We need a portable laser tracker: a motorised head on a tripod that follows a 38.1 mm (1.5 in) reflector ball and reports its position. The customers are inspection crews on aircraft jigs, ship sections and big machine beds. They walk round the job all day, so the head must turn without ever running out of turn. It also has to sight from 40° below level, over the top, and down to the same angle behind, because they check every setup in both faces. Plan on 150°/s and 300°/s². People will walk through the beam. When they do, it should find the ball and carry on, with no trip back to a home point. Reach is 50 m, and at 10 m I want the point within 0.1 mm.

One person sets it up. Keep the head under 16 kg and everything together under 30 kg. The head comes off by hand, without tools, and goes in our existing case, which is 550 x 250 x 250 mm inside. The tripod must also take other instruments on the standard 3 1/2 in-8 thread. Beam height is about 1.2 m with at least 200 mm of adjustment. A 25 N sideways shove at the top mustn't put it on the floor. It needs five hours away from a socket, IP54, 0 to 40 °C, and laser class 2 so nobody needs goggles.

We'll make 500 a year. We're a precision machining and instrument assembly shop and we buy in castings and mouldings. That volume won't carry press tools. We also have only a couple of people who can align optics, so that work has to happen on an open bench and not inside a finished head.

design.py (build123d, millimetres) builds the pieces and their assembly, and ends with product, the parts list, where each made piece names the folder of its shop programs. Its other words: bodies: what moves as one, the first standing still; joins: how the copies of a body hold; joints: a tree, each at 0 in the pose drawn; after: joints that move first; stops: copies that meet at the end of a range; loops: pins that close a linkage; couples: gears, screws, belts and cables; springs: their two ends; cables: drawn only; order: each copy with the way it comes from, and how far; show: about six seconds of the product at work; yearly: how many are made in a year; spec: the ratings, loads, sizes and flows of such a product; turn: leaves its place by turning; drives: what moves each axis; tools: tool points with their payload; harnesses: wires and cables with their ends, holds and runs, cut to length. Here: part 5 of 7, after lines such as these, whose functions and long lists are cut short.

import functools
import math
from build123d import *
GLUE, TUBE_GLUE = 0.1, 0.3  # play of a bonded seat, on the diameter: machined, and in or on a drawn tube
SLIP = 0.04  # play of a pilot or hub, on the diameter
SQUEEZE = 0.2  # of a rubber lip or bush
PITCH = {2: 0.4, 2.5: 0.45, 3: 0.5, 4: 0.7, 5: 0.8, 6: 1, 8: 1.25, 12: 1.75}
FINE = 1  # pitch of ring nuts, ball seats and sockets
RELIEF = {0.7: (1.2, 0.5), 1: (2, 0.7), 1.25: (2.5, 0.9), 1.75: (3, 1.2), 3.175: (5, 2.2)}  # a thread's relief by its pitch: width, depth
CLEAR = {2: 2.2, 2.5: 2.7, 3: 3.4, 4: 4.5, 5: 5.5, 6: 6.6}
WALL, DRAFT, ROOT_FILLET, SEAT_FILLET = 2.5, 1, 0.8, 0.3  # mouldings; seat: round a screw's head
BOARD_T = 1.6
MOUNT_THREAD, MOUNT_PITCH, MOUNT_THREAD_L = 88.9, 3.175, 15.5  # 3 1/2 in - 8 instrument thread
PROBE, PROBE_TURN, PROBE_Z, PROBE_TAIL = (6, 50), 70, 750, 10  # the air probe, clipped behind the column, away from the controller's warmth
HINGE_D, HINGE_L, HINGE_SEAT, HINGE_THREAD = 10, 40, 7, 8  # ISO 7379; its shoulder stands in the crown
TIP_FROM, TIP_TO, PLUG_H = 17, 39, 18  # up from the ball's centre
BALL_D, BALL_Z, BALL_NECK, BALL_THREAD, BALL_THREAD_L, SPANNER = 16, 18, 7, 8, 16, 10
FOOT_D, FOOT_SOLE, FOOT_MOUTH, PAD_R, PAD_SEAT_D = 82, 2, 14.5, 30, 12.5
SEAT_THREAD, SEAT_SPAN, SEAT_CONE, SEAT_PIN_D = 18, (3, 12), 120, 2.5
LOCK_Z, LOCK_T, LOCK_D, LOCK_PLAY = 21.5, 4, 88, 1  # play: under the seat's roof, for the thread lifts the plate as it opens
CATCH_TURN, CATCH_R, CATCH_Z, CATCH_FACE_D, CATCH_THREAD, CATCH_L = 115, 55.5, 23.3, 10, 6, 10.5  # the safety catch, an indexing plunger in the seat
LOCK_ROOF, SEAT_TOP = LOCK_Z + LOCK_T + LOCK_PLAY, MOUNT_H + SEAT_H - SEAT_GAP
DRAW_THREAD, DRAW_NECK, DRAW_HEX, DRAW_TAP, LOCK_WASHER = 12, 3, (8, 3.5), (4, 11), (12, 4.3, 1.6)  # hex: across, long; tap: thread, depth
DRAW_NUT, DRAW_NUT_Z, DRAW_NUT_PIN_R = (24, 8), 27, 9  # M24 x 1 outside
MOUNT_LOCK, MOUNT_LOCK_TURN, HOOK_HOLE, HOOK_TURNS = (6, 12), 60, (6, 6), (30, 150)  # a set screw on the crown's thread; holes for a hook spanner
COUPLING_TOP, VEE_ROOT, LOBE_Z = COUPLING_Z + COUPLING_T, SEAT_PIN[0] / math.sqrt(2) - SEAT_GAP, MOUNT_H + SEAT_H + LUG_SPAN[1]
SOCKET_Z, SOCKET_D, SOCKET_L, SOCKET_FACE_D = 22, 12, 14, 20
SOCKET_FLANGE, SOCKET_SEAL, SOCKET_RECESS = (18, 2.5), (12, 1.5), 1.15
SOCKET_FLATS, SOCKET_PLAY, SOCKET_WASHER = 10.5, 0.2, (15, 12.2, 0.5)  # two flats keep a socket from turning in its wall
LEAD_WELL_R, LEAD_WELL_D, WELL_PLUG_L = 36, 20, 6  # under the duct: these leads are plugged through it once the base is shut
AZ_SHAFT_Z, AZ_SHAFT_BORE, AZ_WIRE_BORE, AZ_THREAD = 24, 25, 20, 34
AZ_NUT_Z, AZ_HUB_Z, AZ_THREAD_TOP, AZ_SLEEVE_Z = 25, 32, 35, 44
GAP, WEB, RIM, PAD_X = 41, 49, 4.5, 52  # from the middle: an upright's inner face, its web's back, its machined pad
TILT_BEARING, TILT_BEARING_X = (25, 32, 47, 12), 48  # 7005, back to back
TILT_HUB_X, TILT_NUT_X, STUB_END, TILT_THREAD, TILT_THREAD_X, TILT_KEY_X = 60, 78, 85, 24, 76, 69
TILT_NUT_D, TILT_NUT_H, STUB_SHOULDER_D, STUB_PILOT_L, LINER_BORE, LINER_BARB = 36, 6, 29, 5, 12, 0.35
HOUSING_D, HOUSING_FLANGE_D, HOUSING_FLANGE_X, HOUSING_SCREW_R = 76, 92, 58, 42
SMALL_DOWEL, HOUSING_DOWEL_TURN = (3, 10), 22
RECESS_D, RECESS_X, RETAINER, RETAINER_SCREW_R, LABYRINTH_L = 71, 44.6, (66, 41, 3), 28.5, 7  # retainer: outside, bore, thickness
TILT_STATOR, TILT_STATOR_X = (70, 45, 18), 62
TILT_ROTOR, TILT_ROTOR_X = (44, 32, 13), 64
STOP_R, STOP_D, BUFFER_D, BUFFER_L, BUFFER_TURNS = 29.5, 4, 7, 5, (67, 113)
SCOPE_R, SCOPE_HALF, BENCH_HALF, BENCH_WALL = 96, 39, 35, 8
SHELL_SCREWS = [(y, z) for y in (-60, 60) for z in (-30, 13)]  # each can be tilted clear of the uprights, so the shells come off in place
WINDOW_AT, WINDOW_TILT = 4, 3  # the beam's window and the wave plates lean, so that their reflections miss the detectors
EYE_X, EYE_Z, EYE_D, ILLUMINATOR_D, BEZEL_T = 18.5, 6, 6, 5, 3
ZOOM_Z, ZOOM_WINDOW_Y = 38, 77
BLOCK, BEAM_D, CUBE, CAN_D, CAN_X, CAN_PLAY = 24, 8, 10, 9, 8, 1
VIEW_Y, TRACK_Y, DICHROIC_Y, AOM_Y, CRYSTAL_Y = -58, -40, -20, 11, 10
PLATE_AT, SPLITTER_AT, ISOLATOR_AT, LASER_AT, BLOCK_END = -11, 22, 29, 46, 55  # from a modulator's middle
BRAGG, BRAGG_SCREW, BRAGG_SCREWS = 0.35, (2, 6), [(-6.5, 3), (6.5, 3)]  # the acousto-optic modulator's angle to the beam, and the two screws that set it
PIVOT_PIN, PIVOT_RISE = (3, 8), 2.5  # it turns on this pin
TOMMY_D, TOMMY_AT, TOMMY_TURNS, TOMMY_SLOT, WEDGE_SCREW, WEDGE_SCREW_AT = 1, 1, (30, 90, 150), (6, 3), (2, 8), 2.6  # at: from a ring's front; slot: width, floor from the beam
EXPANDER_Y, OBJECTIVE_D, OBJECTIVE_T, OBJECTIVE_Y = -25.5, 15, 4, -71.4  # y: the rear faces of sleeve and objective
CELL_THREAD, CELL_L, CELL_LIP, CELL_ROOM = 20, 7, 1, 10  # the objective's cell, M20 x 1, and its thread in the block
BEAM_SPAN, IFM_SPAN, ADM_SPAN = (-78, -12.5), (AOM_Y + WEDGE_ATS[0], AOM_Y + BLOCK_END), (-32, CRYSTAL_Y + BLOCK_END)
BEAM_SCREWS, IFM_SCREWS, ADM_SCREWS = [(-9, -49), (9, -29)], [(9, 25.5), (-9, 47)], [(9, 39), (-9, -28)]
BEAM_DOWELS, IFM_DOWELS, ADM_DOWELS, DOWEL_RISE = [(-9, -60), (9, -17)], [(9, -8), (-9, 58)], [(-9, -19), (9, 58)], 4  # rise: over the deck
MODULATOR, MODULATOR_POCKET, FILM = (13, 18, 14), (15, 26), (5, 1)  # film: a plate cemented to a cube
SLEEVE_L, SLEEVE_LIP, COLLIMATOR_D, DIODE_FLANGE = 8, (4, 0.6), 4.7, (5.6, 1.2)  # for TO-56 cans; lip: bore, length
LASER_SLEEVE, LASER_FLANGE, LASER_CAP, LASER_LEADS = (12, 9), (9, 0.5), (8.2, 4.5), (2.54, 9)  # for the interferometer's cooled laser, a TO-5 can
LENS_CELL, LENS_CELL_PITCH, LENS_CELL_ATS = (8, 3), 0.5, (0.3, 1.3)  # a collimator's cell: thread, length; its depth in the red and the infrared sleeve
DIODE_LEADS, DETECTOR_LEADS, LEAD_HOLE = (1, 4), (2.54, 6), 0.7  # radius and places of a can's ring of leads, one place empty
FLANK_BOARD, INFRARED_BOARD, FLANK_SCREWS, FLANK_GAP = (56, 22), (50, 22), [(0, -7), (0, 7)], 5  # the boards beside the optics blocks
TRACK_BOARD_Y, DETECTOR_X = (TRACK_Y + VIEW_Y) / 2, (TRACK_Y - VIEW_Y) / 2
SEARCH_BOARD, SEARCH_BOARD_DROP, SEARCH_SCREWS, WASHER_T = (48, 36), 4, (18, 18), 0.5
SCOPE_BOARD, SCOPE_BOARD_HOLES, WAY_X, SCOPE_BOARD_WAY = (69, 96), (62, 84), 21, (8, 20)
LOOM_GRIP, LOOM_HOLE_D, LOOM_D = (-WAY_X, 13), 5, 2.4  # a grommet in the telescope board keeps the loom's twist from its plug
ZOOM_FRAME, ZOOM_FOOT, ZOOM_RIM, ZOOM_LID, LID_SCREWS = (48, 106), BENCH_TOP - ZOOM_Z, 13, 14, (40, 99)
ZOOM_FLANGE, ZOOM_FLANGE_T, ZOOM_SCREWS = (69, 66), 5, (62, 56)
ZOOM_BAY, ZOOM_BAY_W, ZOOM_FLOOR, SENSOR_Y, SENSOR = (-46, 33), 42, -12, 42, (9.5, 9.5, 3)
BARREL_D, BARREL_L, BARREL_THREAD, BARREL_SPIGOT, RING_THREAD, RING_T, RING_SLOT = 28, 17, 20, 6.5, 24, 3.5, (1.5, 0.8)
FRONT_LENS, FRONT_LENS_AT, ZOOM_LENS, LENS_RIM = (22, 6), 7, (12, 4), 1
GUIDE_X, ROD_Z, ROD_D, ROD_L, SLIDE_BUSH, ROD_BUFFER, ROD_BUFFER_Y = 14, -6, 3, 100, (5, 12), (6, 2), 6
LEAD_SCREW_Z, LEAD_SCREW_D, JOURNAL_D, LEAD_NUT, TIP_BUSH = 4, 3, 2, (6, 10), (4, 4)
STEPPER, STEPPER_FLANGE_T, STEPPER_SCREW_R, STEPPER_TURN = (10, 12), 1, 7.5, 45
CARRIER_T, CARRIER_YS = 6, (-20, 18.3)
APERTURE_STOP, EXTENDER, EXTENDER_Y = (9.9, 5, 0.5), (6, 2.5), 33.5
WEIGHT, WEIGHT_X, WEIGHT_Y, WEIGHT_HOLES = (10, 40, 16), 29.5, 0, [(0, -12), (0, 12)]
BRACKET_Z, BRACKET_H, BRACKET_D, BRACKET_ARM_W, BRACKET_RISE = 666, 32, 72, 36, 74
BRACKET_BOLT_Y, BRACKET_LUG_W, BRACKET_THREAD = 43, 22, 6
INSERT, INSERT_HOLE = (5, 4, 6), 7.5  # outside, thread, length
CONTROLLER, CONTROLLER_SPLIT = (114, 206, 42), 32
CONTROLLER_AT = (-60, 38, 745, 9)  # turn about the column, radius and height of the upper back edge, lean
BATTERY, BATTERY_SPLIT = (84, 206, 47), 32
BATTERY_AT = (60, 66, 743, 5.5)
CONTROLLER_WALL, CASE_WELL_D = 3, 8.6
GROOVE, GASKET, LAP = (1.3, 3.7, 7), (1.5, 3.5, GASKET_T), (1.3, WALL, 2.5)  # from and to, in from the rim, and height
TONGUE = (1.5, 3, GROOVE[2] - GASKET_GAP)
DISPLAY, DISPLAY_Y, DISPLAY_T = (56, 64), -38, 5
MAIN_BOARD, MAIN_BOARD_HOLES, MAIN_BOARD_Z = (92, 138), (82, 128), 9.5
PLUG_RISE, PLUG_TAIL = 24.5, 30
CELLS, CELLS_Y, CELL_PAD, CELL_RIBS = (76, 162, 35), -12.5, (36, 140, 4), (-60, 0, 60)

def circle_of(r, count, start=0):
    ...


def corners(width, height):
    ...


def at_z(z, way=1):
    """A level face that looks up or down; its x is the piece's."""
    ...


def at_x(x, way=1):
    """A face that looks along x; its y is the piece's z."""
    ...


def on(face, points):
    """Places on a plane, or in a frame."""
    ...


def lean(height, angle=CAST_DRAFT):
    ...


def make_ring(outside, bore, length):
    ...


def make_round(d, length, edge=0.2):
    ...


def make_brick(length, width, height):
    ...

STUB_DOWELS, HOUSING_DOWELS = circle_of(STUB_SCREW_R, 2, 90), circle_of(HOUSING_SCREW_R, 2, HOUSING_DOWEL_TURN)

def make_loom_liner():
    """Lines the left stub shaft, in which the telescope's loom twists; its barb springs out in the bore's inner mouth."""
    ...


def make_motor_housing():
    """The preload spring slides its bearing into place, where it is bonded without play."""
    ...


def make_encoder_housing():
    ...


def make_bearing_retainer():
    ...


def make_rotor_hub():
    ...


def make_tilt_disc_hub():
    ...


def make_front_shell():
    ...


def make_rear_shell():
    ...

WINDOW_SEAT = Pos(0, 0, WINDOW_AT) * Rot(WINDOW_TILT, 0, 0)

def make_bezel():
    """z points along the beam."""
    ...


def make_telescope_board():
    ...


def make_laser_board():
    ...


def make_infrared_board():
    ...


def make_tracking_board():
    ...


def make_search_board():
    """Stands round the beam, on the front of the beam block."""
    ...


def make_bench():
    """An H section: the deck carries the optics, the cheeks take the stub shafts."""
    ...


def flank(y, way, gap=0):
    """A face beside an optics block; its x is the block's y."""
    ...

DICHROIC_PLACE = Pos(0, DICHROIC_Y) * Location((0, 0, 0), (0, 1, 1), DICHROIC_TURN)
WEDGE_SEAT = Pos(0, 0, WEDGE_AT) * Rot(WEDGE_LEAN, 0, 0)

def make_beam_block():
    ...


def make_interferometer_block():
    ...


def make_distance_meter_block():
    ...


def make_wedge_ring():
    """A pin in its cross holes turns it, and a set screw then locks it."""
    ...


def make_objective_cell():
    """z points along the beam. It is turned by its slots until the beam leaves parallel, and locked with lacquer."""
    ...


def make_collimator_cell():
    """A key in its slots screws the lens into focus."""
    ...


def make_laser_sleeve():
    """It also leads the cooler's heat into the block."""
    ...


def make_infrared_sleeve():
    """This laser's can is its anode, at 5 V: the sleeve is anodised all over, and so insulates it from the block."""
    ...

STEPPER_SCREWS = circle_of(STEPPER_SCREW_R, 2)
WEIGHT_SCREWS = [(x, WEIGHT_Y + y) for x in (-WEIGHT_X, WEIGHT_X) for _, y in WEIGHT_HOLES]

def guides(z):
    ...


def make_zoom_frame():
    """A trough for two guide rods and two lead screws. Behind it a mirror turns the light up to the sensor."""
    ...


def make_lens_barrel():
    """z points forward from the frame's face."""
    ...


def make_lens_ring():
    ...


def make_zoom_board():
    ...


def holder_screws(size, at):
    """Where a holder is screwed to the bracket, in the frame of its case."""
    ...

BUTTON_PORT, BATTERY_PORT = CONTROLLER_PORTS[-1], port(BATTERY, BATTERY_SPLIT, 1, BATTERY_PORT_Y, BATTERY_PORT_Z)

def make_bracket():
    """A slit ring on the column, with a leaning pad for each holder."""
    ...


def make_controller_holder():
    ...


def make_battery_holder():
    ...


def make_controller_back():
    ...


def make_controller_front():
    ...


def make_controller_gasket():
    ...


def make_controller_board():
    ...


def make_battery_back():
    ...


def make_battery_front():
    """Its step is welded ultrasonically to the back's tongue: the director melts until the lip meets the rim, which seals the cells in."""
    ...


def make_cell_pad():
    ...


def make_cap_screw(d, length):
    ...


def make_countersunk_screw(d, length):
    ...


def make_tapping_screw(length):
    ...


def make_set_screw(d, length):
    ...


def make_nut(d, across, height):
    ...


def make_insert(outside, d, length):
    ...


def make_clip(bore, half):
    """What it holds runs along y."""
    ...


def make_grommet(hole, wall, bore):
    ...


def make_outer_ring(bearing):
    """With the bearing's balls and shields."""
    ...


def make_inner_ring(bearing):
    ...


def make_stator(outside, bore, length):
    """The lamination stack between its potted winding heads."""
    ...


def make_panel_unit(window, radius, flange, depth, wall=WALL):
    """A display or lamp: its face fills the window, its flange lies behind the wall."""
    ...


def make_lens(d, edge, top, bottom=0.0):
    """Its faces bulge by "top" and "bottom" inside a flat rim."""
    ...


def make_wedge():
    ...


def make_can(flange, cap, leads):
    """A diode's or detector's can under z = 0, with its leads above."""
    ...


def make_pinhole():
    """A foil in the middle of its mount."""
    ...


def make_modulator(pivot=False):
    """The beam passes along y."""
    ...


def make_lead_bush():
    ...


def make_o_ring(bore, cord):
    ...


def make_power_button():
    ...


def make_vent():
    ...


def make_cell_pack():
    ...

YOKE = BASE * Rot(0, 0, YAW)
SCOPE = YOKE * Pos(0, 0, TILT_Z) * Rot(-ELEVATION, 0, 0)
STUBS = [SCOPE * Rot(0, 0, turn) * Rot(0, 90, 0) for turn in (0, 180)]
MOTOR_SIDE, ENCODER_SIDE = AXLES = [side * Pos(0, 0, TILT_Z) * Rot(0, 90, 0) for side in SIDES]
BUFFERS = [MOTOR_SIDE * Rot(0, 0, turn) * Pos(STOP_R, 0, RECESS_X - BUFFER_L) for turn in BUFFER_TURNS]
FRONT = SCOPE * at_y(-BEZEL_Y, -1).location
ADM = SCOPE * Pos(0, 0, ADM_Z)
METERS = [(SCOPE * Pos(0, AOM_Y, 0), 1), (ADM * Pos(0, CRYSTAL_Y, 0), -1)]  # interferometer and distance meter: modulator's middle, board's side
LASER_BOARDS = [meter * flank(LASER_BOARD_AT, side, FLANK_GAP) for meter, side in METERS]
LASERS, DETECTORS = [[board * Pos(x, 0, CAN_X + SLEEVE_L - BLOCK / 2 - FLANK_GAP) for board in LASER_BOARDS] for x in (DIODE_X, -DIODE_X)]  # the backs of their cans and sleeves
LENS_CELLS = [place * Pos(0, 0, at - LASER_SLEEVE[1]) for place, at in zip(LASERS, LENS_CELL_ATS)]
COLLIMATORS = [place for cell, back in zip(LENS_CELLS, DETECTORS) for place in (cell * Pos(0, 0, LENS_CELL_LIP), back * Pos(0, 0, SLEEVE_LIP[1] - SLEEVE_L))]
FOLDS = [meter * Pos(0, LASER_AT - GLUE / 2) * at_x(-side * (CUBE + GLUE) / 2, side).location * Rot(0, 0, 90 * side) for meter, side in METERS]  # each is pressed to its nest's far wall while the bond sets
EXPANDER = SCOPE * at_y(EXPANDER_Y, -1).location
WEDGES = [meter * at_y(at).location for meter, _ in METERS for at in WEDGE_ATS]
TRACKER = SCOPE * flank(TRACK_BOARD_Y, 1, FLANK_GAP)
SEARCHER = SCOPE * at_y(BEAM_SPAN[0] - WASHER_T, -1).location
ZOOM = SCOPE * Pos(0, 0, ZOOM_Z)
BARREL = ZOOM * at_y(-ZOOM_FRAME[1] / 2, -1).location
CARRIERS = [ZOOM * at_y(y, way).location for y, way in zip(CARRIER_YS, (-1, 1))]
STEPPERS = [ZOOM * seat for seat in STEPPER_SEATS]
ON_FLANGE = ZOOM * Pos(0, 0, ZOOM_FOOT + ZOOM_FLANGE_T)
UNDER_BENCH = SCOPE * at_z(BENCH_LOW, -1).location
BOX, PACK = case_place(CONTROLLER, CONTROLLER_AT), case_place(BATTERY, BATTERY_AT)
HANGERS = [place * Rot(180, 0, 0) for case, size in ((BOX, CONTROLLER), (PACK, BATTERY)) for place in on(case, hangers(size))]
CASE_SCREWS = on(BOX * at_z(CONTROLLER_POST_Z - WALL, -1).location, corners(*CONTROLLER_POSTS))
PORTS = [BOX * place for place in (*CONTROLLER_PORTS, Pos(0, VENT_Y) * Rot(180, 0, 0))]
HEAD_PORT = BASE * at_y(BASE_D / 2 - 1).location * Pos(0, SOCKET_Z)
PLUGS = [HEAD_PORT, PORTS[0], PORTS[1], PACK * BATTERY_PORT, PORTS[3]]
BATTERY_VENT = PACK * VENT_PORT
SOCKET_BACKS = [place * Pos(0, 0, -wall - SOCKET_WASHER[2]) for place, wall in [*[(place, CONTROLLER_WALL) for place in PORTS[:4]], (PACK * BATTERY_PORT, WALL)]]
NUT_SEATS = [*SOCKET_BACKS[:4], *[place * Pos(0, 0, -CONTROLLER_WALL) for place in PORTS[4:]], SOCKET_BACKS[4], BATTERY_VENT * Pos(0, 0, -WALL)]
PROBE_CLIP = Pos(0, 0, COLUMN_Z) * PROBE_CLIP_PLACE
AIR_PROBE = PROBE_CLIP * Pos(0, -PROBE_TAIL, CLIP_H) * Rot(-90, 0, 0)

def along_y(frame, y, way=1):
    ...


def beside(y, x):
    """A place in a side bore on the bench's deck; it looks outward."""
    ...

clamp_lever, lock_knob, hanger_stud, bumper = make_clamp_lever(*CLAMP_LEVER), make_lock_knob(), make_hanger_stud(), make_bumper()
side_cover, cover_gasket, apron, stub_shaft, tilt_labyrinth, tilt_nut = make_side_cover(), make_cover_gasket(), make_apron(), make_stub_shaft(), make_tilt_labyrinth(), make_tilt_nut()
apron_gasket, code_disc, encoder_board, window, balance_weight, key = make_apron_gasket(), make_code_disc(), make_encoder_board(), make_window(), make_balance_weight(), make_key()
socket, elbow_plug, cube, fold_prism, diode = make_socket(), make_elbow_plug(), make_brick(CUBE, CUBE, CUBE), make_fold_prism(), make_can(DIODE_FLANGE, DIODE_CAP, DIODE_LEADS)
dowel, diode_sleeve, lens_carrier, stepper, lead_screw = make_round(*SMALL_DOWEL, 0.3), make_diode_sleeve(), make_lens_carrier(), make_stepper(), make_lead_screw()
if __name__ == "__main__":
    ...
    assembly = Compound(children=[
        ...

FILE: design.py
        *[place * dowel for axle in STUBS for place in on(axle * Pos(0, 0, BENCH_HALF - SMALL_DOWEL[1] / 2), STUB_DOWELS)],  # Axis dowel
        *[place * dowel for axle in AXLES for place in on(axle * Pos(0, 0, PAD_X - SMALL_DOWEL[1] / 2), HOUSING_DOWELS)],  # Axis dowel
        MOTOR_SIDE * make_motor_housing(),  # Motor housing-1
        ENCODER_SIDE * make_encoder_housing(),  # Encoder housing-1
        *[place * make_cap_screw(4, 12) for axle in AXLES for place in on(axle * Pos(0, 0, HOUSING_FLANGE_X), circle_of(HOUSING_SCREW_R, 4, 45))],  # Housing screw
        *[axle * Pos(0, 0, RECESS_X - LABYRINTH_L) * tilt_labyrinth for axle in AXLES],  # Tilt labyrinth
        *[axle * Pos(0, 0, TILT_BEARING_X) * make_outer_ring(TILT_BEARING) for axle in AXLES],  # Tilt bearing outer
        *[axle * Pos(0, 0, TILT_BEARING_X) * make_inner_ring(TILT_BEARING) for axle in AXLES],  # Tilt bearing inner
        MOTOR_SIDE * Pos(0, 0, TILT_BEARING_X - 1) * make_ring(46.5, 40, 1),  # Preload spring-1
        ENCODER_SIDE * Pos(0, 0, TILT_HUB_X) * make_bearing_retainer(),  # Bearing retainer-1
        *[place * make_countersunk_screw(3, 8) for place in on(ENCODER_SIDE * Pos(0, 0, TILT_HUB_X + RETAINER[2]), circle_of(RETAINER_SCREW_R, 4))],  # Retainer screw
        STUBS[0] * make_rotor_hub(),  # Rotor hub-1
        STUBS[1] * make_tilt_disc_hub(),  # Tilt disc hub-1
        *[axle * Pos(0, 0, TILT_NUT_X) * tilt_nut for axle in AXLES],  # Tilt nut
        *[axle * at_x(TILT_NUT_D / 2).location * Pos(0, TILT_NUT_X + TILT_NUT_H / 2) * make_set_screw(3, 6) for axle in AXLES],  # Nut lock screw
        STUBS[1] * make_loom_liner(),  # Loom liner-1
        MOTOR_SIDE * Pos(0, 0, TILT_STATOR_X) * make_stator(*TILT_STATOR),  # Tilt motor stator-1
        MOTOR_SIDE * Pos(0, 0, TILT_ROTOR_X) * make_ring(*TILT_ROTOR),  # Tilt motor rotor-1
        STUBS[0] * Pos(STOP_R, 0, BENCH_HALF - 7) * make_round(STOP_D, 16, 0.3),  # Stop pin-1
        *[place * make_round(STOP_D, 16, 0.3) for place in BUFFERS],  # Buffer pin
        *[place * make_ring(BUFFER_D, STOP_D - SQUEEZE, BUFFER_L) for place in BUFFERS],  # Tilt buffer
        SCOPE * make_bench(),  # Bench-1
        SCOPE * make_front_shell(),  # Front shell-1
        SCOPE * Rot(0, 0, 180) * make_rear_shell(),  # Rear shell-1
        *[place * make_countersunk_screw(3, 10) for way in (1, -1) for place in on(SCOPE * at_x(way * SCOPE_HALF, way).location, SHELL_SCREWS)],  # Shell screw
        FRONT * make_bezel(),  # Bezel-1
        FRONT * WINDOW_SEAT * window,  # Window-1
        along_y(SCOPE, -ZOOM_WINDOW_Y, -1) * Pos(0, ZOOM_Z) * window,  # Window-2
        *[FRONT * Pos(x, EYE_Z, 0) * make_round(EYE_D, BEZEL_T) for x in (-EYE_X, EYE_X)],  # Camera filter
        *[FRONT * Pos(x, -EYE_Z, 0) * make_round(ILLUMINATOR_D, BEZEL_T) for x in (-EYE_X, EYE_X)],  # Illuminator window
        SCOPE * make_beam_block(),  # Beam block-1
        along_y(SCOPE, OBJECTIVE_Y + CELL_LIP, -1) * make_objective_cell(),  # Objective cell-1
        along_y(SCOPE, OBJECTIVE_Y, -1) * make_lens(OBJECTIVE_D, OBJECTIVE_T, 1),  # Objective-1
        EXPANDER * Pos(0, 0, SLEEVE_LIP[1]) * make_lens(COLLIMATOR_D, 2.5, 0.1, 0.4),  # Expander lens-1
        EXPANDER * Pos(0, 0, SLEEVE_L - DIODE_FLANGE[1]) * make_pinhole(),  # Pinhole-1
        *[SCOPE * Pos(0, y, -CUBE / 2) * cube for y in (VIEW_Y, TRACK_Y)],  # Beam splitter
        SCOPE * DICHROIC_PLACE * Pos(0, 0, -CUBE / 2) * cube,  # Dichroic combiner-1
        beside(TRACK_Y, CUBE / 2) * make_round(*FILM, 0.1),  # Line filter-1
        beside(VIEW_Y, CUBE / 2) * make_round(*FILM, 0.1),  # Notch filter-1
        TRACKER * make_tracking_board(),  # Tracking board-1
        TRACKER * Pos(-DETECTOR_X, 0, -SLEEVE_L) * make_round(CAN_D, SLEEVE_L),  # Overview camera-1
        TRACKER * Pos(DETECTOR_X, 0, -1) * make_can((CAN_D, 0.5), (8.2, 5.5), DETECTOR_LEADS),  # Position detector-1
        SEARCHER * make_search_board(),  # Search board-1
        *[SEARCHER * Pos(x, EYE_Z, BOARD_T) * make_round(EYE_D, 9) for x in (-EYE_X, EYE_X)],  # Search camera
        *[place * make_ring(6, CLEAR[2.5], WASHER_T) for place in on(SEARCHER * Pos(0, 0, -WASHER_T), corners(*SEARCH_SCREWS))],  # Search board washer
        *[place * make_cap_screw(2.5, 8) for place in on(SEARCHER * Pos(0, 0, BOARD_T), corners(*SEARCH_SCREWS))],  # Search board screw
        SCOPE * make_interferometer_block(),  # Interferometer block-1
        SCOPE * Pos(0, AOM_Y, -CUBE / 2) * Rot(0, 0, BRAGG) * make_modulator(pivot=True),  # Acousto-optic modulator-1
        SCOPE * Pos(0, AOM_Y, PIVOT_RISE - CUBE / 2 - PIVOT_PIN[1]) * make_round(*PIVOT_PIN, 0.3),  # Modulator pin-1
        *[SCOPE * flank(AOM_Y, -1, (MODULATOR[0] - BLOCK) / 2 + lean(y, BRAGG) + BRAGG_SCREW[1]) * Pos(y, down) * make_set_screw(*BRAGG_SCREW) for y, down in BRAGG_SCREWS],  # Bragg screw
        beside(AOM_Y + SPLITTER_AT, -CUBE / 2) * make_round(*FILM, 0.1),  # Reference wave plate-1
        beside(AOM_Y + SPLITTER_AT, -CAN_X) * make_round(CAN_D, 7),  # Reference reflector-1
        beside(AOM_Y + SPLITTER_AT, CUBE / 2) * make_round(*FILM, 0.1),  # Analyser-1
        ADM * make_distance_meter_block(),  # Distance meter block-1
        ADM * Pos(0, CRYSTAL_Y, -CUBE / 2) * make_modulator(),  # Modulator crystal-1
        *[place * fold_prism for place in FOLDS],  # Fold mirror
        ADM * Pos(0, DICHROIC_Y, -CUBE / 2) * fold_prism,  # Fold mirror-3
        *[along_y(meter, ISOLATOR_AT) * make_ring(CAN_D, 4, 10) for meter, _ in METERS],  # Isolator
        *[meter * Pos(0, SPLITTER_AT, -CUBE / 2) * cube for meter, _ in METERS],  # Polarising splitter
        *[meter * Pos(0, PLATE_AT, -CUBE / 2) * Rot(0, 0, WINDOW_TILT) * make_brick(CUBE, 2, CUBE) for meter, _ in METERS],  # Quarter-wave plate
        *[meter * flank(0, 1) * make_lead_bush() for meter, _ in METERS],  # Lead bush
        *[place * make_wedge_ring() for place in WEDGES],  # Wedge ring
        *[place * WEDGE_SEAT * make_wedge() for place in WEDGES],  # Steering wedge
        *[place * Pos(0, 0, WEDGE_SCREW_AT) * at_x(CAN_D / 2 + WEDGE_SCREW[1]).location * make_set_screw(*WEDGE_SCREW) for place in WEDGES],  # Wedge screw
        LASERS[0] * Pos(0, 0, -LASER_SLEEVE[1]) * make_laser_sleeve(),  # Laser sleeve-1
        LASERS[1] * Pos(0, 0, -LASER_SLEEVE[1]) * make_infrared_sleeve(),  # Infrared sleeve-1
        *[place * make_collimator_cell() for place in LENS_CELLS],  # Collimator cell
        LASERS[0] * make_can(LASER_FLANGE, LASER_CAP, LASER_LEADS),  # Interferometer laser-1
        LASERS[1] * diode,  # Distance meter laser-1
        *[place * Pos(0, 0, -SLEEVE_L) * diode_sleeve for place in DETECTORS],  # Diode sleeve
        EXPANDER * diode_sleeve,  # Diode sleeve-3
        *[place * make_lens(COLLIMATOR_D, 2.5, 0.2, 0.5) for place in COLLIMATORS],  # Collimator
        *[place * diode for place in DETECTORS],
        LASER_BOARDS[0] * make_laser_board(),  # Laser board-1
        LASER_BOARDS[1] * make_infrared_board(),  # Infrared board-1
        *[place * make_ring(5, CLEAR[2.5], FLANK_GAP) for board in (*LASER_BOARDS, TRACKER) for place in on(board * Pos(0, 0, -FLANK_GAP), FLANK_SCREWS)],  # Flank spacer
        *[place * make_cap_screw(2.5, 12) for board in (*LASER_BOARDS, TRACKER) for place in on(board * Pos(0, 0, BOARD_T), FLANK_SCREWS)],  # Flank screw
        *[place * make_cap_screw(3, 30) for place in on(SCOPE * Pos(0, 0, BLOCK / 2), BEAM_SCREWS + IFM_SCREWS)],  # Block screw
        *[place * Rot(180, 0, 0) * make_cap_screw(3, 30) for place in on(ADM * Pos(0, 0, -BLOCK / 2), ADM_SCREWS)],  # Block screw
        *[place * dowel for place in on(SCOPE * Pos(0, 0, DOWEL_RISE - BLOCK / 2 - SMALL_DOWEL[1]), BEAM_DOWELS + IFM_DOWELS) + on(ADM * Pos(0, 0, BLOCK / 2 - DOWEL_RISE), ADM_DOWELS)],  # Block dowel
        ZOOM * make_zoom_frame(),  # Zoom frame-1
        *[place * make_cap_screw(3, 12) for place in on(ON_FLANGE, corners(*ZOOM_SCREWS))],  # Zoom frame screw
        BARREL * make_lens_barrel(),  # Lens barrel-1
        BARREL * Pos(0, 0, FRONT_LENS_AT) * make_lens(*FRONT_LENS, 0.8, 0.2),  # Front lens-1
        BARREL * Pos(0, 0, FRONT_LENS_AT + FRONT_LENS[1]) * make_lens_ring(),  # Lens ring-1
        *[place * make_round(ROD_D, ROD_L, 0.3) for place in on(along_y(ZOOM, ROD_L / 2, -1), guides(ROD_Z))],  # Guide rod
        *[place * make_ring(ROD_BUFFER[0], ROD_D - SQUEEZE, ROD_BUFFER[1]) for place in on(along_y(ZOOM, ROD_BUFFER_Y + ROD_BUFFER[1] / 2, -1), guides(ROD_Z))],  # Rod buffer
        *[place * lens_carrier for place in CARRIERS],  # Lens carrier
        CARRIERS[0] * Pos(0, 0, CARRIER_T / 2 - ZOOM_LENS[1]) * make_lens(*ZOOM_LENS, -0.7, -0.7),  # Zoom lens-1
        CARRIERS[1] * Pos(0, 0, CARRIER_T / 2 - ZOOM_LENS[1]) * make_lens(*ZOOM_LENS, 0.8, 0.3),  # Focus lens-1
        CARRIERS[1] * Pos(0, 0, 1 - CARRIER_T / 2) * make_ring(*APERTURE_STOP),  # Aperture stop-1
        along_y(ZOOM, EXTENDER_Y) * make_lens(*EXTENDER, -0.5, -0.5),  # Extender lens-1
        *[place * Pos(GUIDE_X, ROD_Z, -SLIDE_BUSH[1] / 2) * make_ring(SLIDE_BUSH[0], ROD_D + SLIP, SLIDE_BUSH[1]) for place in CARRIERS],  # Slide bush
        *[place * Pos(GUIDE_X, LEAD_SCREW_Z, -LEAD_NUT[1] / 2) * make_ring(LEAD_NUT[0], LEAD_SCREW_D + GLUE, LEAD_NUT[1]) for place in CARRIERS],  # Lead nut
        *[place * stepper for place in STEPPERS],  # Lens motor
        *[place * lead_screw for place in STEPPERS],  # Lead screw
        *[place * make_ring(TIP_BUSH[0], JOURNAL_D + SLIP, TIP_BUSH[1]) for place in on(along_y(ZOOM, ZOOM_BAY[0], -1), guides(LEAD_SCREW_Z))],  # Tip bush
        *[place * make_cap_screw(2, 5) for motor in STEPPERS for place in on(motor * at_z(-STEPPER_FLANGE_T, -1).location, STEPPER_SCREWS)],  # Lens motor screw
        ZOOM * Pos(0, SENSOR_Y, -CUBE / 2) * Rot(0, 0, 180) * fold_prism,  # Fold mirror-4
        ZOOM * Pos(0, 0, ZOOM_LID) * make_zoom_board(),  # Zoom board-1
        ZOOM * Pos(0, SENSOR_Y, ZOOM_LID - SENSOR[2]) * make_brick(*SENSOR),  # Image sensor-1
        *[place * make_cap_screw(2.5, 6) for place in on(ZOOM * Pos(0, 0, ZOOM_LID + BOARD_T), corners(*LID_SCREWS))],  # Zoom board screw
        *[ON_FLANGE * Pos(x, WEIGHT_Y, 0) * balance_weight for x in (-WEIGHT_X, WEIGHT_X)],  # Balance weight
        *[place * make_cap_screw(3, WEIGHT[2] + 4) for place in on(ON_FLANGE * Pos(0, 0, WEIGHT[2]), WEIGHT_SCREWS)],  # Weight screw
        UNDER_BENCH * make_telescope_board(),  # Telescope board-1
        UNDER_BENCH * Pos(*LOOM_GRIP) * make_grommet(LOOM_HOLE_D, BOARD_T, LOOM_D),  # Loom grommet-1
        *[place * make_cap_screw(2.5, 8) for place in on(UNDER_BENCH * Pos(0, 0, BOARD_T), corners(*SCOPE_BOARD_HOLES))],  # Telescope board screw
        Pos(0, 0, BRACKET_Z) * make_bracket(),  # Bracket-1
        Pos(11, BRACKET_BOLT_Y, BRACKET_Z) * Rot(0, 90, 0) * make_cap_screw(6, 20),  # Bracket screw-1
        BOX * make_controller_holder(),  # Controller holder-1
        PACK * make_battery_holder(),  # Battery holder-1
        *[place * make_countersunk_screw(3, 10) for place in on(BOX, holder_screws(CONTROLLER, CONTROLLER_AT)) + on(PACK, holder_screws(BATTERY, BATTERY_AT))],  # Holder screw
        BOX * make_controller_back(),  # Controller back-1
        BOX * make_controller_front(),  # Controller front-1
        BOX * Pos(0, 0, CONTROLLER_SPLIT + (TONGUE[2] + GROOVE[2]) / 2) * make_controller_gasket(),  # Controller gasket-1
        *[BOX * Rot(0, 0, turn) * bumper for turn in (0, 180)],  # Bumper
        BOX * Pos(0, DISPLAY_Y, CONTROLLER[2]) * make_panel_unit(DISPLAY, 2, 4, DISPLAY_T, CONTROLLER_WALL),  # Display-1
        BOX * Pos(0, 0, MAIN_BOARD_Z) * make_controller_board(),  # Controller board-1
        *[place * make_tapping_screw(8) for place in on(BOX * Pos(0, 0, MAIN_BOARD_Z + BOARD_T), corners(*MAIN_BOARD_HOLES))],  # Controller board screw
        *[place * socket for place in PORTS[:4] + [PACK * BATTERY_PORT]],  # Socket
        PORTS[4] * make_power_button(),  # Power button-1
        PORTS[5] * make_vent(),  # Vent-1
        *[place * Pos(0, 0, SOCKET_RECESS / 2) * make_o_ring(*SOCKET_SEAL) for place in PORTS + [PACK * BATTERY_PORT, HEAD_PORT, BATTERY_VENT]],  # Socket seal
        *[place * make_ring(*SOCKET_WASHER) for place in SOCKET_BACKS],  # Socket washer
        *[place * Pos(0, 0, -2.5) * make_nut(SOCKET_D, 14, 2.5) for place in NUT_SEATS],  # Socket nut
        BATTERY_VENT * make_vent(),  # Battery vent-1
        PROBE_CLIP * make_clip(PROBE[0], 5),  # Probe clip-1
        AIR_PROBE * make_round(*PROBE, 0.8),  # Air probe-1
        *[place * elbow_plug for place in PLUGS],  # Plug
        PACK * make_battery_back(),  # Battery back-1
        PACK * make_battery_front(),  # Battery front-1
        PACK * Pos(0, CELLS_Y, WALL) * make_cell_pack(),  # Cell pack-1
        PACK * Pos(0, CELLS_Y, WALL + CELLS[2]) * make_cell_pad(),  # Cell pad-1
        *[place * make_ring(7, 3.2, 0.5) for place in CASE_SCREWS],  # Sealing washer
        *[place * Pos(0, 0, 0.5) * make_tapping_screw(9.5) for place in CASE_SCREWS],  # Case screw
        *[place * hanger_stud for place in HANGERS],  # Hanger stud
        *[place * make_insert(*INSERT) for place in HANGERS],  # Hanger insert
    ])


# ======== The product
AL, AL_TUBE, AL_CAST, AL_SHEET = "aluminium 6061-T6", "aluminium 6063-T6", "aluminium A356", "aluminium 5052-H32"
STAINLESS, STAINLESS_SHEET, SHAFT_STEEL, BRASS = "stainless steel 303", "stainless steel 304", "stainless steel 420", "brass C360"
ANODISED = "#2a2a30 anodised aluminium"
BLACK, TRIPOD_BLACK, SILVER, PALE = "#1e1e20 paint", "#2a2a30 paint", "#b8babc paint", "#d8d9da plastic"
TOP, BELOW = [0, 0, 1], [0, 0, -1]
THREE = (1, 2, 3)


def spot(frame, x=0, y=0, z=0):
    return [round(v, 4) for v in (frame * Pos(x, y, z)).position]


def way(frame, x=0, y=0, z=0):
    return [round(v, 7) for v in (frame * Pos(x, y, z)).position - frame.position]


def copies(name, first, last=None):
    """Name-1 to Name-first, or Name-first to Name-last."""
    return [f"{name}-{k}" for k in (range(first, last + 1) if last else range(1, first + 1))]


def ones(*names):
    return [f"{name}-1" for name in names]


def thread(male, d, pitch, start, end):
    start, end = ([0, 0, p] if isinstance(p, (int, float)) else list(p) for p in (start, end))
    return {"male": male, "d": d, "pitch": pitch, "from": start, "to": end}


def made(name, material, finish, **more):
    return {name: {"folder": name.lower().replace(" ", "_"), "material": material, "finish": finish, **more}}


def bought(what, material, finish, grams, **more):
    return {"bought": what, "material": material, "finish": finish, "grams": grams, **more}


def put(names, side=None, travel=30):
    step = {"put": [names] if isinstance(names, str) else names}
    return {**step, "from": side, "travel": travel} if side else step


POWER_PINS = {"amps": 12, "mm2": 1}  # the three-pin insert has 1.3 mm contacts


def plug_end(number, socket_name, pins):
    place = PLUGS[number - 1]
    return {"on": socket_name, "drawn": f"Plug-{number}", "by": f"push-pull {pins}", "at": spot(place, 0, -PLUG_TAIL, PLUG_RISE), "out": way(place, y=-1)}


def wire_end(copy, by, frame, at, out, row):
    return {"on": copy, "by": by, "at": spot(frame, *at), "out": way(frame, *out), "row": way(frame, *row)}


def board_end(copy, ref):
    return {"board": copy, "ref": ref}


def port_leads(name, copy, number, ref, length, nets, size, amps, pitch, cover=None):
    """From the solder cups of a part in the controller's wall to its plug on the board."""
    return {"name": name, "after": "Socket nut-6",
            "ends": {"wall": wire_end(copy, "solder", PORTS[number], (0, 0, -SOCKET_L), (0, 0, -1), (1, 0, 0)) | {"pitch": pitch}, "board": board_end("Controller board-1", ref)},
            "runs": [{"via": ["wall", length, "board"], **({"cover": cover} if cover else {})}], "wires": strands("wall", "board", nets, size, amps)}


def strands(start, end, nets, size, amps):
    colours = "red black blue white yellow green orange violet grey brown".split()
    return [[net, f"{start}.{k}", f"{end}.{k}", f"{size} PTFE {colour}", amps] for k, (net, colour) in enumerate(zip(nets, colours), 1)]


def group(name, *steps):
    return {"group": name, "steps": list(steps)}


SPINDLE_BEARING = "angular contact ball bearing 7007 C, 35 x 62 x 14, P4, sealed, light preload"
TRUNNION_BEARING = "angular contact ball bearing 7005 C, 25 x 47 x 12, P4, sealed"
AZ_MOTOR = "frameless torque motor 100 x 28, 24 V 30 W, 1.6 N m rated, 4.8 peak"
TILT_MOTOR = "frameless torque motor 70 x 18, 24 V 15 W, 0.5 N m rated, 1.5 peak"
LENS_DRIVE = "stepper motor 10 mm, 5 V 0.6 W, 0.4 mN m, with lead screw M3 x 100 and backlash-free nut"
SLIP_RING = "capsule slip ring 22 mm, 18 gold rings of 2 A: three pairs joined for 4 A, and three data pairs behind a screen"
PLUNGER = "stainless indexing plunger M6 with pull knob, pin 3, stroke 3.5; its compression spring: wire 0.4, outside 2.9, 14 coils, free length 15"
PANEL_THREAD = [thread(True, SOCKET_D, FINE, 0, -SOCKET_L)]
RIGHT, LEFT = way(YOKE, x=1), way(YOKE, x=-1)

PIECES = {
    **made("Crown", AL_CAST, TRIPOD_BLACK, threads=[thread(True, MOUNT_THREAD, MOUNT_PITCH, RELIEF[MOUNT_PITCH][0], MOUNT_THREAD_L)]),
    **made("Column", AL_TUBE, "#74736e anodised aluminium"),
    **made("Column cap", AL, ANODISED),
    **made("Collar", AL_CAST, TRIPOD_BLACK),
    **made("Leg cap", AL, ANODISED),
    **made("Leg tube", AL_TUBE, ANODISED),
    **made("Leg clamp", AL_CAST, TRIPOD_BLACK),
    **made("Lower leg", AL_TUBE, "aluminium"),
    **made("Leg plug", AL, "aluminium"),

    **made("Leg tip", AL, "aluminium", threads=[thread(False, BALL_THREAD, PITCH[BALL_THREAD], TIP_FROM, TIP_FROM + BALL_THREAD_L + 3)]),
    **made("Ball stud", STAINLESS, "stainless steel", threads=[thread(True, BALL_THREAD, PITCH[BALL_THREAD], TIP_FROM, TIP_FROM + BALL_THREAD_L)]),
    **made("Foot", AL, "aluminium", threads=[thread(False, SEAT_THREAD, FINE, FOOT_SOLE, SEAT_SPAN[1])]),
    **made("Ball seat", BRASS, "brass", threads=[thread(True, SEAT_THREAD, FINE, *SEAT_SPAN)]),
    **made("Strut tube", AL_TUBE, ANODISED),
    **made("Strut fork", AL, ANODISED),
    **made("Mount body", AL, "chrome", threads=[thread(False, MOUNT_THREAD, MOUNT_PITCH, 0, MOUNT_THREAD_L)]),
    **made("Mount seat", STAINLESS, "chrome", threads=[thread(False, DRAW_NUT[0], FINE, LOCK_ROOF, SEAT_TOP)]),
    **made("Lock plate", SHAFT_STEEL, "stainless steel"),
    **made("Draw nut", "phosphor bronze", "bronze", threads=[thread(True, DRAW_NUT[0], FINE, 0, DRAW_NUT[1]), thread(False, DRAW_THREAD, PITCH[DRAW_THREAD], 0, DRAW_NUT[1])]),
    **made("Lock grip", AL, ANODISED),
    **made("Draw bolt", SHAFT_STEEL, "stainless steel", threads=[thread(True, DRAW_THREAD, PITCH[DRAW_THREAD], LOCK_Z + LOCK_T, LOBE_Z - DRAW_NECK)]),
    **made("Coupling plate", SHAFT_STEEL, "stainless steel"),
    **made("Base cap", AL, "#cbcccd paint"),
    **made("Lead duct", "PVC", "grey plastic"),
    **made("Base housing", AL, SILVER),
    **made("Bearing cartridge", SHAFT_STEEL, "stainless steel"),
    **made("Vertical shaft", SHAFT_STEEL, "stainless steel", threads=[thread(True, AZ_THREAD, FINE, AZ_SHAFT_Z, AZ_THREAD_TOP)]),
    **made("Bearing spacer", SHAFT_STEEL, "stainless steel"),
    **made("Rotor sleeve", SHAFT_STEEL, "stainless steel"),
    **made("Azimuth disc hub", SHAFT_STEEL, "stainless steel"),
    **made("Azimuth nut", BRASS, "brass", threads=[thread(False, AZ_THREAD, FINE, 0, AZ_HUB_Z - AZ_NUT_Z)]),
    **made("Code disc", "soda-lime glass", "clear"),
    **made("Encoder board", "FR4", "green plastic"),
    **made("Azimuth head carrier", AL, "aluminium"),  # each of the metal that it is screwed to
    **made("Tilt head carrier", SHAFT_STEEL, "stainless steel"),
    **made("Base labyrinth", AL, SILVER),
    **made("Yoke", AL_CAST, BLACK),
    **made("Handle", AL_CAST, BLACK),
    **made("Handle shim", STAINLESS_SHEET, "stainless steel"),
    **made("Apron", "PC-ABS", "#141416 plastic"),
    **made("Apron gasket", "foam", "black foam"),
    **made("Sill gasket", "foam", "black foam"),
    **made("Saddle seal", "rubber EPDM", "black rubber"),
    **made("Side cover", "PC-ABS", PALE),
    **made("Cover gasket", "foam", "black foam"),
    **made("Drive board", "FR4", "green plastic"),
    **made("Processor board", "FR4", "green plastic"),
    **made("Stub shaft", SHAFT_STEEL, "stainless steel", threads=[thread(True, TILT_THREAD, FINE, TILT_THREAD_X, STUB_END)]),
    **made("Loom liner", "acetal (POM)", "white plastic"),
    **made("Motor housing", SHAFT_STEEL, "stainless steel"),
    **made("Encoder housing", SHAFT_STEEL, "stainless steel"),
    **made("Bearing retainer", STAINLESS_SHEET, "stainless steel"),
    **made("Rotor hub", SHAFT_STEEL, "stainless steel"),
    **made("Tilt disc hub", SHAFT_STEEL, "stainless steel"),
    **made("Tilt nut", BRASS, "brass", threads=[thread(False, TILT_THREAD, FINE, 0, TILT_NUT_H)]),
    **made("Tilt labyrinth", AL, ANODISED),
    **made("Bench", AL, "aluminium"),
    **made("Front shell", AL_CAST, SILVER),
    **made("Rear shell", AL_CAST, SILVER),
    **made("Bezel", AL, "#6c6d70 paint"),
    **made("Window", "borosilicate glass 3.3", "#0c0d12 glass"),
    **made("Beam block", AL, ANODISED, threads=[thread(False, CELL_THREAD, FINE, (0, BEAM_SPAN[0], 0), (0, BEAM_SPAN[0] + CELL_ROOM, 0))]),
    **made("Objective cell", BRASS, "brass", threads=[thread(True, CELL_THREAD, FINE, 0, CELL_L)]),
    **made("Interferometer block", AL, ANODISED),
    **made("Distance meter block", AL, ANODISED),
    **made("Wedge ring", BRASS, "brass"),
    **made("Laser sleeve", BRASS, "brass"),
    **made("Infrared sleeve", AL, ANODISED),
    **made("Collimator cell", BRASS, "brass", threads=[thread(True, LENS_CELL[0], LENS_CELL_PITCH, 0, LENS_CELL[1])]),
    **made("Diode sleeve", BRASS, "brass"),
    **made("Laser board", "FR4", "green plastic"),
    **made("Infrared board", "FR4", "green plastic"),
    **made("Tracking board", "FR4", "green plastic"),
    **made("Search board", "FR4", "green plastic"),
    **made("Zoom frame", AL, ANODISED, threads=[thread(False, BARREL_THREAD, FINE, (0, -ZOOM_FRAME[1] / 2, 0), (0, ZOOM_BAY[0], 0))]),
    **made("Lens barrel", AL, ANODISED, threads=[thread(True, BARREL_THREAD, FINE, -RELIEF[FINE][0], -BARREL_SPIGOT), thread(False, RING_THREAD, FINE, FRONT_LENS_AT + FRONT_LENS[1], BARREL_L)]),
    **made("Lens ring", BRASS, "brass", threads=[thread(True, RING_THREAD, FINE, 0, RING_T)]),
    **made("Lens carrier", AL, ANODISED),
    **made("Zoom board", "FR4", "green plastic"),
    **made("Balance weight", BRASS, "brass"),
    **made("Telescope board", "FR4", "green plastic"),
    **made("Bracket", AL_CAST, TRIPOD_BLACK),
    **made("Controller holder", AL_SHEET, TRIPOD_BLACK),
    **made("Battery holder", AL_SHEET, TRIPOD_BLACK),
    **made("Controller back", "PC-ABS", "#6e7072 plastic"),
    **made("Controller front", "PC-ABS", "#e4e4df plastic"),
    **made("Controller gasket", "foam", "black foam"),
    **made("Bumper", "rubber EPDM", "black rubber"),
    **made("Controller board", "FR4", "green plastic"),
    **made("Battery back", "PC-ABS V0", "#3a3b3f plastic"),
    **made("Battery front", "PC-ABS V0", "#c4c5c1 plastic"),
    **made("Cell pad", "foam", "black foam"),
    **made("Hanger stud", STAINLESS, "stainless steel", threads=[thread(True, INSERT[1], PITCH[INSERT[1]], 0, -INSERT[2])]),
    "Column screw": {"bought": "ISO4026 M8x30"},
    "Collar stop pin": {"bought": "ISO2338 8x65"},
    "Strut pin": {"bought": "ISO2338 5x14"},
    "Foot pad": {"bought": "FOOT 12x3"},
    "Mount screw": {"bought": "ISO4762 M4x20"},
    "Base screw": {"bought": "ISO4762 M4x20"},
    "Cartridge screw": {"bought": "ISO4762 M4x10"},
    "Base dowel": {"bought": "ISO2338 4x12"},
    "Lock stop pin": {"bought": "ISO2338 4x12"},
    "Axis dowel": {"bought": "ISO2338 3x10"},
    "Azimuth encoder screw": {"bought": "ISO4762 M3x20"},
    "Tilt encoder screw": {"bought": "ISO4762 M3x14"},
    "Slip ring screw": {"bought": "ISO7380 M3x8"},
    "Deck screw": {"bought": "ISO4762 M5x20"},
    "Level screw": {"bought": "ISO4762 M3x10"},
    "Apron screw": {"bought": "ISO4762 M3x12"},
    "Apron insert": {"bought": "INSERT M3x4"},
    "Handle screw": {"bought": "ISO4762 M5x20"},
    "Cover screw": {"bought": "ISO4762 M3x10"},
    "Cover insert": {"bought": "INSERT M3x4"},
    "Cover tip screw": {"bought": "ISO7380 M3x30"},
    "Board screw": {"bought": "ISO4762 M3x8"},
    "Stub screw": {"bought": "ISO4762 M4x12"},
    "Housing screw": {"bought": "ISO4762 M4x12"},
    "Retainer screw": {"bought": "ISO10642 M3x8"},
    "Shell screw": {"bought": "ISO10642 M3x10", "finish": "stainless steel"},
    "Block screw": {"bought": "ISO4762 M3x30"},
    "Block dowel": {"bought": "ISO2338 3x10"},
    "Wedge screw": {"bought": "ISO4026 M2x8"},
    "Bragg screw": {"bought": "ISO4026 M2x6"},
    "Modulator pin": {"bought": "ISO2338 3x8"},
    "Flank screw": {"bought": "ISO4762 M2.5x12"},
    "Search board screw": {"bought": "ISO4762 M2.5x8"},
    "Search board washer": {"bought": "NYLON M2.5"},
    "Zoom frame screw": {"bought": "ISO4762 M3x12"},
    "Zoom board screw": {"bought": "ISO4762 M2.5x6"},
    "Lens motor screw": {"bought": "ISO4762 M2x5"},
    "Weight screw": {"bought": f"ISO4762 M3x{WEIGHT[2] + 4}"},
    "Telescope board screw": {"bought": "ISO4762 M2.5x8"},
    "Bracket screw": {"bought": "ISO4762 M6x20"},
    "Holder screw": {"bought": "ISO10642 M3x10"},
    "Controller board screw": {"bought": "TAPPING 2.9x8"},
    "Case screw": {"bought": "TAPPING 2.9x9.5"},
    "Sealing washer": {"bought": "NYLON M3"},
    "Hanger insert": {"bought": "INSERT M4x6"},
    "Lock screw": {"bought": "ISO4762 M4x10"},
    "Coupling screw": {"bought": "ISO4762 M4x12"},
    "Deck dowel": {"bought": "ISO2338 4x16"},
    "Base seal": {"bought": "ORING 97x2"},
    "Socket seal": {"bought": "ORING 12x1.5"},
    "Azimuth bearing outer": bought(SPINDLE_BEARING, "steel", "steel", 105),
    "Azimuth bearing inner": bought(SPINDLE_BEARING, "steel", "steel", 45),
    "Tilt bearing outer": bought(TRUNNION_BEARING, "steel", "steel", 53),
    "Tilt bearing inner": bought(TRUNNION_BEARING, "steel", "steel", 24),
    "Hinge bolt": bought("shoulder screw 10 x 40, M8 (ISO 7379)", "steel", "stainless steel", 39, threads=[thread(True, HINGE_THREAD, PITCH[HINGE_THREAD], 0, -13)]),
    "Hinge bush": bought("oiled sintered bronze bush 10 x 12 x 25", "bronze", "bronze", 6),
    "Nut lock screw": bought("set screw M3 x 6 with a brass tip", "steel", "blackened steel", 0.3, threads=[thread(True, 3, 0.5, 0, -6)]),
    "Well plug": bought("hex socket screw plug M20 x 1, 6 long", "brass", "brass", 14, threads=[thread(True, LEAD_WELL_D, FINE, 0, -WELL_PLUG_L)]),
    "Vent": bought("pressure vent with PTFE membrane, M12 x 1, IP68", "PA6", "black plastic", 2, threads=[thread(True, SOCKET_D, FINE, 0, -8)]),
    "Battery vent": bought("battery vent with PTFE membrane and a relief that opens at 0.3 bar, M12 x 1, IP68", "PA6", "black plastic", 2, threads=[thread(True, SOCKET_D, FINE, 0, -8)]),
    "Cover washer": bought("nylon sealing washer 3.1 x 5.5 x 0.5", "PA6", "black plastic", 0.01),
    "Thrust washer": bought("thrust washer 10 x 20 x 6", "PA6", "black plastic", 1),
    "Clamp lever": bought("adjustable clamping lever 45 with a long hub, stud M6 x 25", "zinc", BLACK, 48, threads=[thread(True, 6, 1, 0, -25)]),
    "Collar lever": bought("adjustable clamping lever 30, stud M6 x 20", "zinc", "zinc steel", 28, threads=[thread(True, 6, 1, 0, -20)]),
    "Lock knob": bought("star knob 35, stud M8 x 18 with a brass tip", "PA6", "black plastic", 28, threads=[thread(True, 8, 1.25, 0, 18)]),
    "Hinge spring": bought("curved spring washer 10.5 x 18 x 0.8 (DIN 137 A), 1.6 free, 300 N at 1.2", "spring steel", "blackened steel", 1),
    "Lock plate washer": bought("heavy washer 4.3 x 12 x 1.6 (DIN 7349), hardened", "steel", "stainless steel", 1.2),
    "Mount lock screw": bought("set screw M6 x 12 with a nylon tip", "steel", "stainless steel", 1.8, threads=[thread(True, MOUNT_LOCK[0], PITCH[MOUNT_LOCK[0]], 0, -MOUNT_LOCK[1])]),
    "Catch body": bought(PLUNGER, "steel", "stainless steel", 3, threads=[thread(True, CATCH_THREAD, PITCH[CATCH_THREAD], 0, -CATCH_L)]),
    "Catch pin": bought(PLUNGER, "steel", "black plastic", 3),
    "Catch spring": bought(PLUNGER, "spring steel", "stainless steel", 0.1, flexible=True),
    "Seat pin": bought("hardened stainless dowel pin 5 m6 x 10 (ISO 8734)", "steel", "stainless steel", 1.5),
    "Preload spring": bought("wave spring washer 40 x 46.5, 3 free, 120 N at 1", "spring steel", "blackened steel", 2, flexible=True),
    "Key": bought("parallel key 4 x 4 x 12 (DIN 6885 A)", "steel", "steel", 1.4),
    "Wire clip": bought("stand-off wire clip 30 high, stud M3", "PA6", "white plastic", 1.6, threads=[thread(True, 3, 0.5, 0, -4)]),
    "Probe clip": bought("stand-off clip for 6 mm, 30 high, stud M3", "PA6", "black plastic", 1.8, threads=[thread(True, 3, 0.5, 0, -4)]),
    "Grommet": bought("rubber grommet for a 20 hole in an 8 wall, bore 17", "rubber", "black rubber", 1.6),
    "Azimuth motor stator": bought(AZ_MOTOR, "steel", "copper", 720),
    "Azimuth motor rotor": bought(AZ_MOTOR, "steel", "steel", 240),
    "Tilt motor stator": bought(TILT_MOTOR, "steel", "copper", 230),
    "Tilt motor rotor": bought(TILT_MOTOR, "steel", "steel", 70),
    "Read head": bought("optical encoder read head (LED, mirror, line sensor) 5 V 0.15 W", "PC", "black plastic", 1),
    "Slip ring case": bought(SLIP_RING, "PC", "black plastic", 35),
    "Slip ring rotor": bought(SLIP_RING, "PC", "black plastic", 5),
    "Slip ring grommet": bought("slit rubber bush 8 x 25 x 8", "rubber", "black rubber", 4),
    "Level sensor": bought("two-axis electronic level 5 V 0.2 W", "aluminium", "aluminium", 40),
    "Status lamp": bought("addressable LED light bar 36 x 6, 5 V 0.2 W", "PC", "#cfd2d0 plastic", 2),
    **dict.fromkeys(("Stop pin", "Buffer pin"), bought("hardened dowel pin 4 m6 x 16 (ISO 8734)", "steel", "steel", 1.6)),
    "Tilt buffer": bought("polyurethane buffer sleeve 4 x 7 x 5", "rubber", "black rubber", 0.2),
    "Search camera": bought("infrared camera module 6 mm, 3.3 V 0.3 W", "aluminium", "black plastic", 2),
    "Camera filter": bought("infrared-pass filter glass 6 x 3", "glass", "#0c0d12 glass", 0.2),
    "Illuminator window": bought("infrared-pass filter glass 5 x 3", "glass", "#30262a glass", 0.15),
    "Objective": bought("achromatic lens 15 mm, f 35", "glass", "clear", 2.3),
    "Expander lens": bought("moulded glass asphere 4.7 mm, f 6.2", "glass", "clear", 0.15),
    "Pinhole": bought("blackened pinhole 75 um in a 5.6 x 1.2 mount", "steel", "blackened steel", 0.2),
    "Steering wedge": bought("coated round wedge prism 5 x 1.2, 3 degrees", "glass", "clear", 0.06),
    "Beam splitter": bought("beam splitter cube 10 mm, 90:10", "glass", "clear", 2.5),
    "Dichroic combiner": bought("dichroic cube 10 mm, 633 / 780 nm", "glass", "clear", 2.5),
    "Polarising splitter": bought("polarising splitter cube 10 mm", "glass", "clear", 2.5),
    "Fold mirror": bought("right-angle prism mirror 10 mm", "glass", "chrome", 1.3),
    "Quarter-wave plate": bought("quarter-wave plate 10 x 10 x 2", "glass", "clear", 0.5),
    "Reference reflector": bought("mounted corner cube 9 mm", "glass", "clear", 1),
    "Isolator": bought("optical isolator 9 x 10, aperture 4", "steel", "steel", 4),
    "Reference wave plate": bought("quarter-wave plate 5 x 1", "glass", "clear", 0.05),
    "Analyser": bought("glass polariser 5 x 1", "glass", "clear", 0.05),
    "Line filter": bought("band-pass filter glass 5 x 1, 633 nm", "glass", "clear", 0.05),
    "Notch filter": bought("filter glass 5 x 1 that blocks 633 and 780 nm, density 4", "glass", "clear", 0.05),
    "Collimator": bought("moulded glass asphere 4.7 mm, f 4.5", "glass", "clear", 0.15),
    "Loom grommet": bought("rubber grommet for a 5 hole in a 1.6 wall, bore 2.4", "rubber", "black rubber", 0.2),
    "Lead bush": bought("rubber cable bush for a 6 hole, bore 1.5", "rubber", "black rubber", 0.2),
    "Flank spacer": bought("round spacer 2.7 x 5 x 5", "brass", "brass", 0.6),
    "Overview camera": bought("colour camera module 9 mm with screw focus, 3.3 V 0.5 W", "aluminium", "black plastic", 2),  # focused through the objective
    "Position detector": bought("position-sensitive detector 4 x 4 in a TO-5 can", "steel", "steel", 1),
    "Photodetector": bought("silicon PIN photodiode 500 MHz in a TO-56 can", "steel", "steel", 0.3),
    "Acousto-optic modulator": bought("acousto-optic modulator 80 MHz 0.2 W, with a pivot hole", "aluminium", "aluminium", 12),
    "Modulator crystal": bought("electro-optic modulator crystal in its resonator, 900 MHz 0.2 W", "brass", "brass", 20),
    "Interferometer laser": bought("single-frequency laser diode 633 nm, 2.3 V 0.12 W, with Peltier cooler, thermistor, monitor diode and etalon locker, TO-5", "steel", "brass", 1.5),
    "Distance meter laser": bought("laser diode 780 nm with monitor diode, TO-56, 1.9 V 0.07 W", "steel", "brass", 0.3),
    "Front lens": bought("achromatic lens 22 mm, f 80", "glass", "clear", 7),
    "Zoom lens": bought("achromatic lens 12 mm, f -12", "glass", "clear", 1.3),
    "Focus lens": bought("achromatic lens 12 mm, f 15", "glass", "clear", 1.5),
    "Extender lens": bought("biconcave lens 6 mm, f -6", "glass", "clear", 0.2),
    "Aperture stop": bought("blackened aperture disc 5 x 9.9 x 0.5", "steel", "blackened steel", 0.2),
    "Image sensor": bought("solder-down camera module without lens, 1/3 in, USB, 3.3 V 0.5 W", "PC", "black plastic", 0.6),
    "Guide rod": bought("hardened and ground shaft 3 h6 x 100", "steel", "stainless steel", 5.5),
    "Rod buffer": bought("polyurethane buffer ring 3 x 6 x 2", "rubber", "black rubber", 0.05),
    "Slide bush": bought("oiled sintered bronze bush 3 x 5 x 12", "bronze", "bronze", 1),
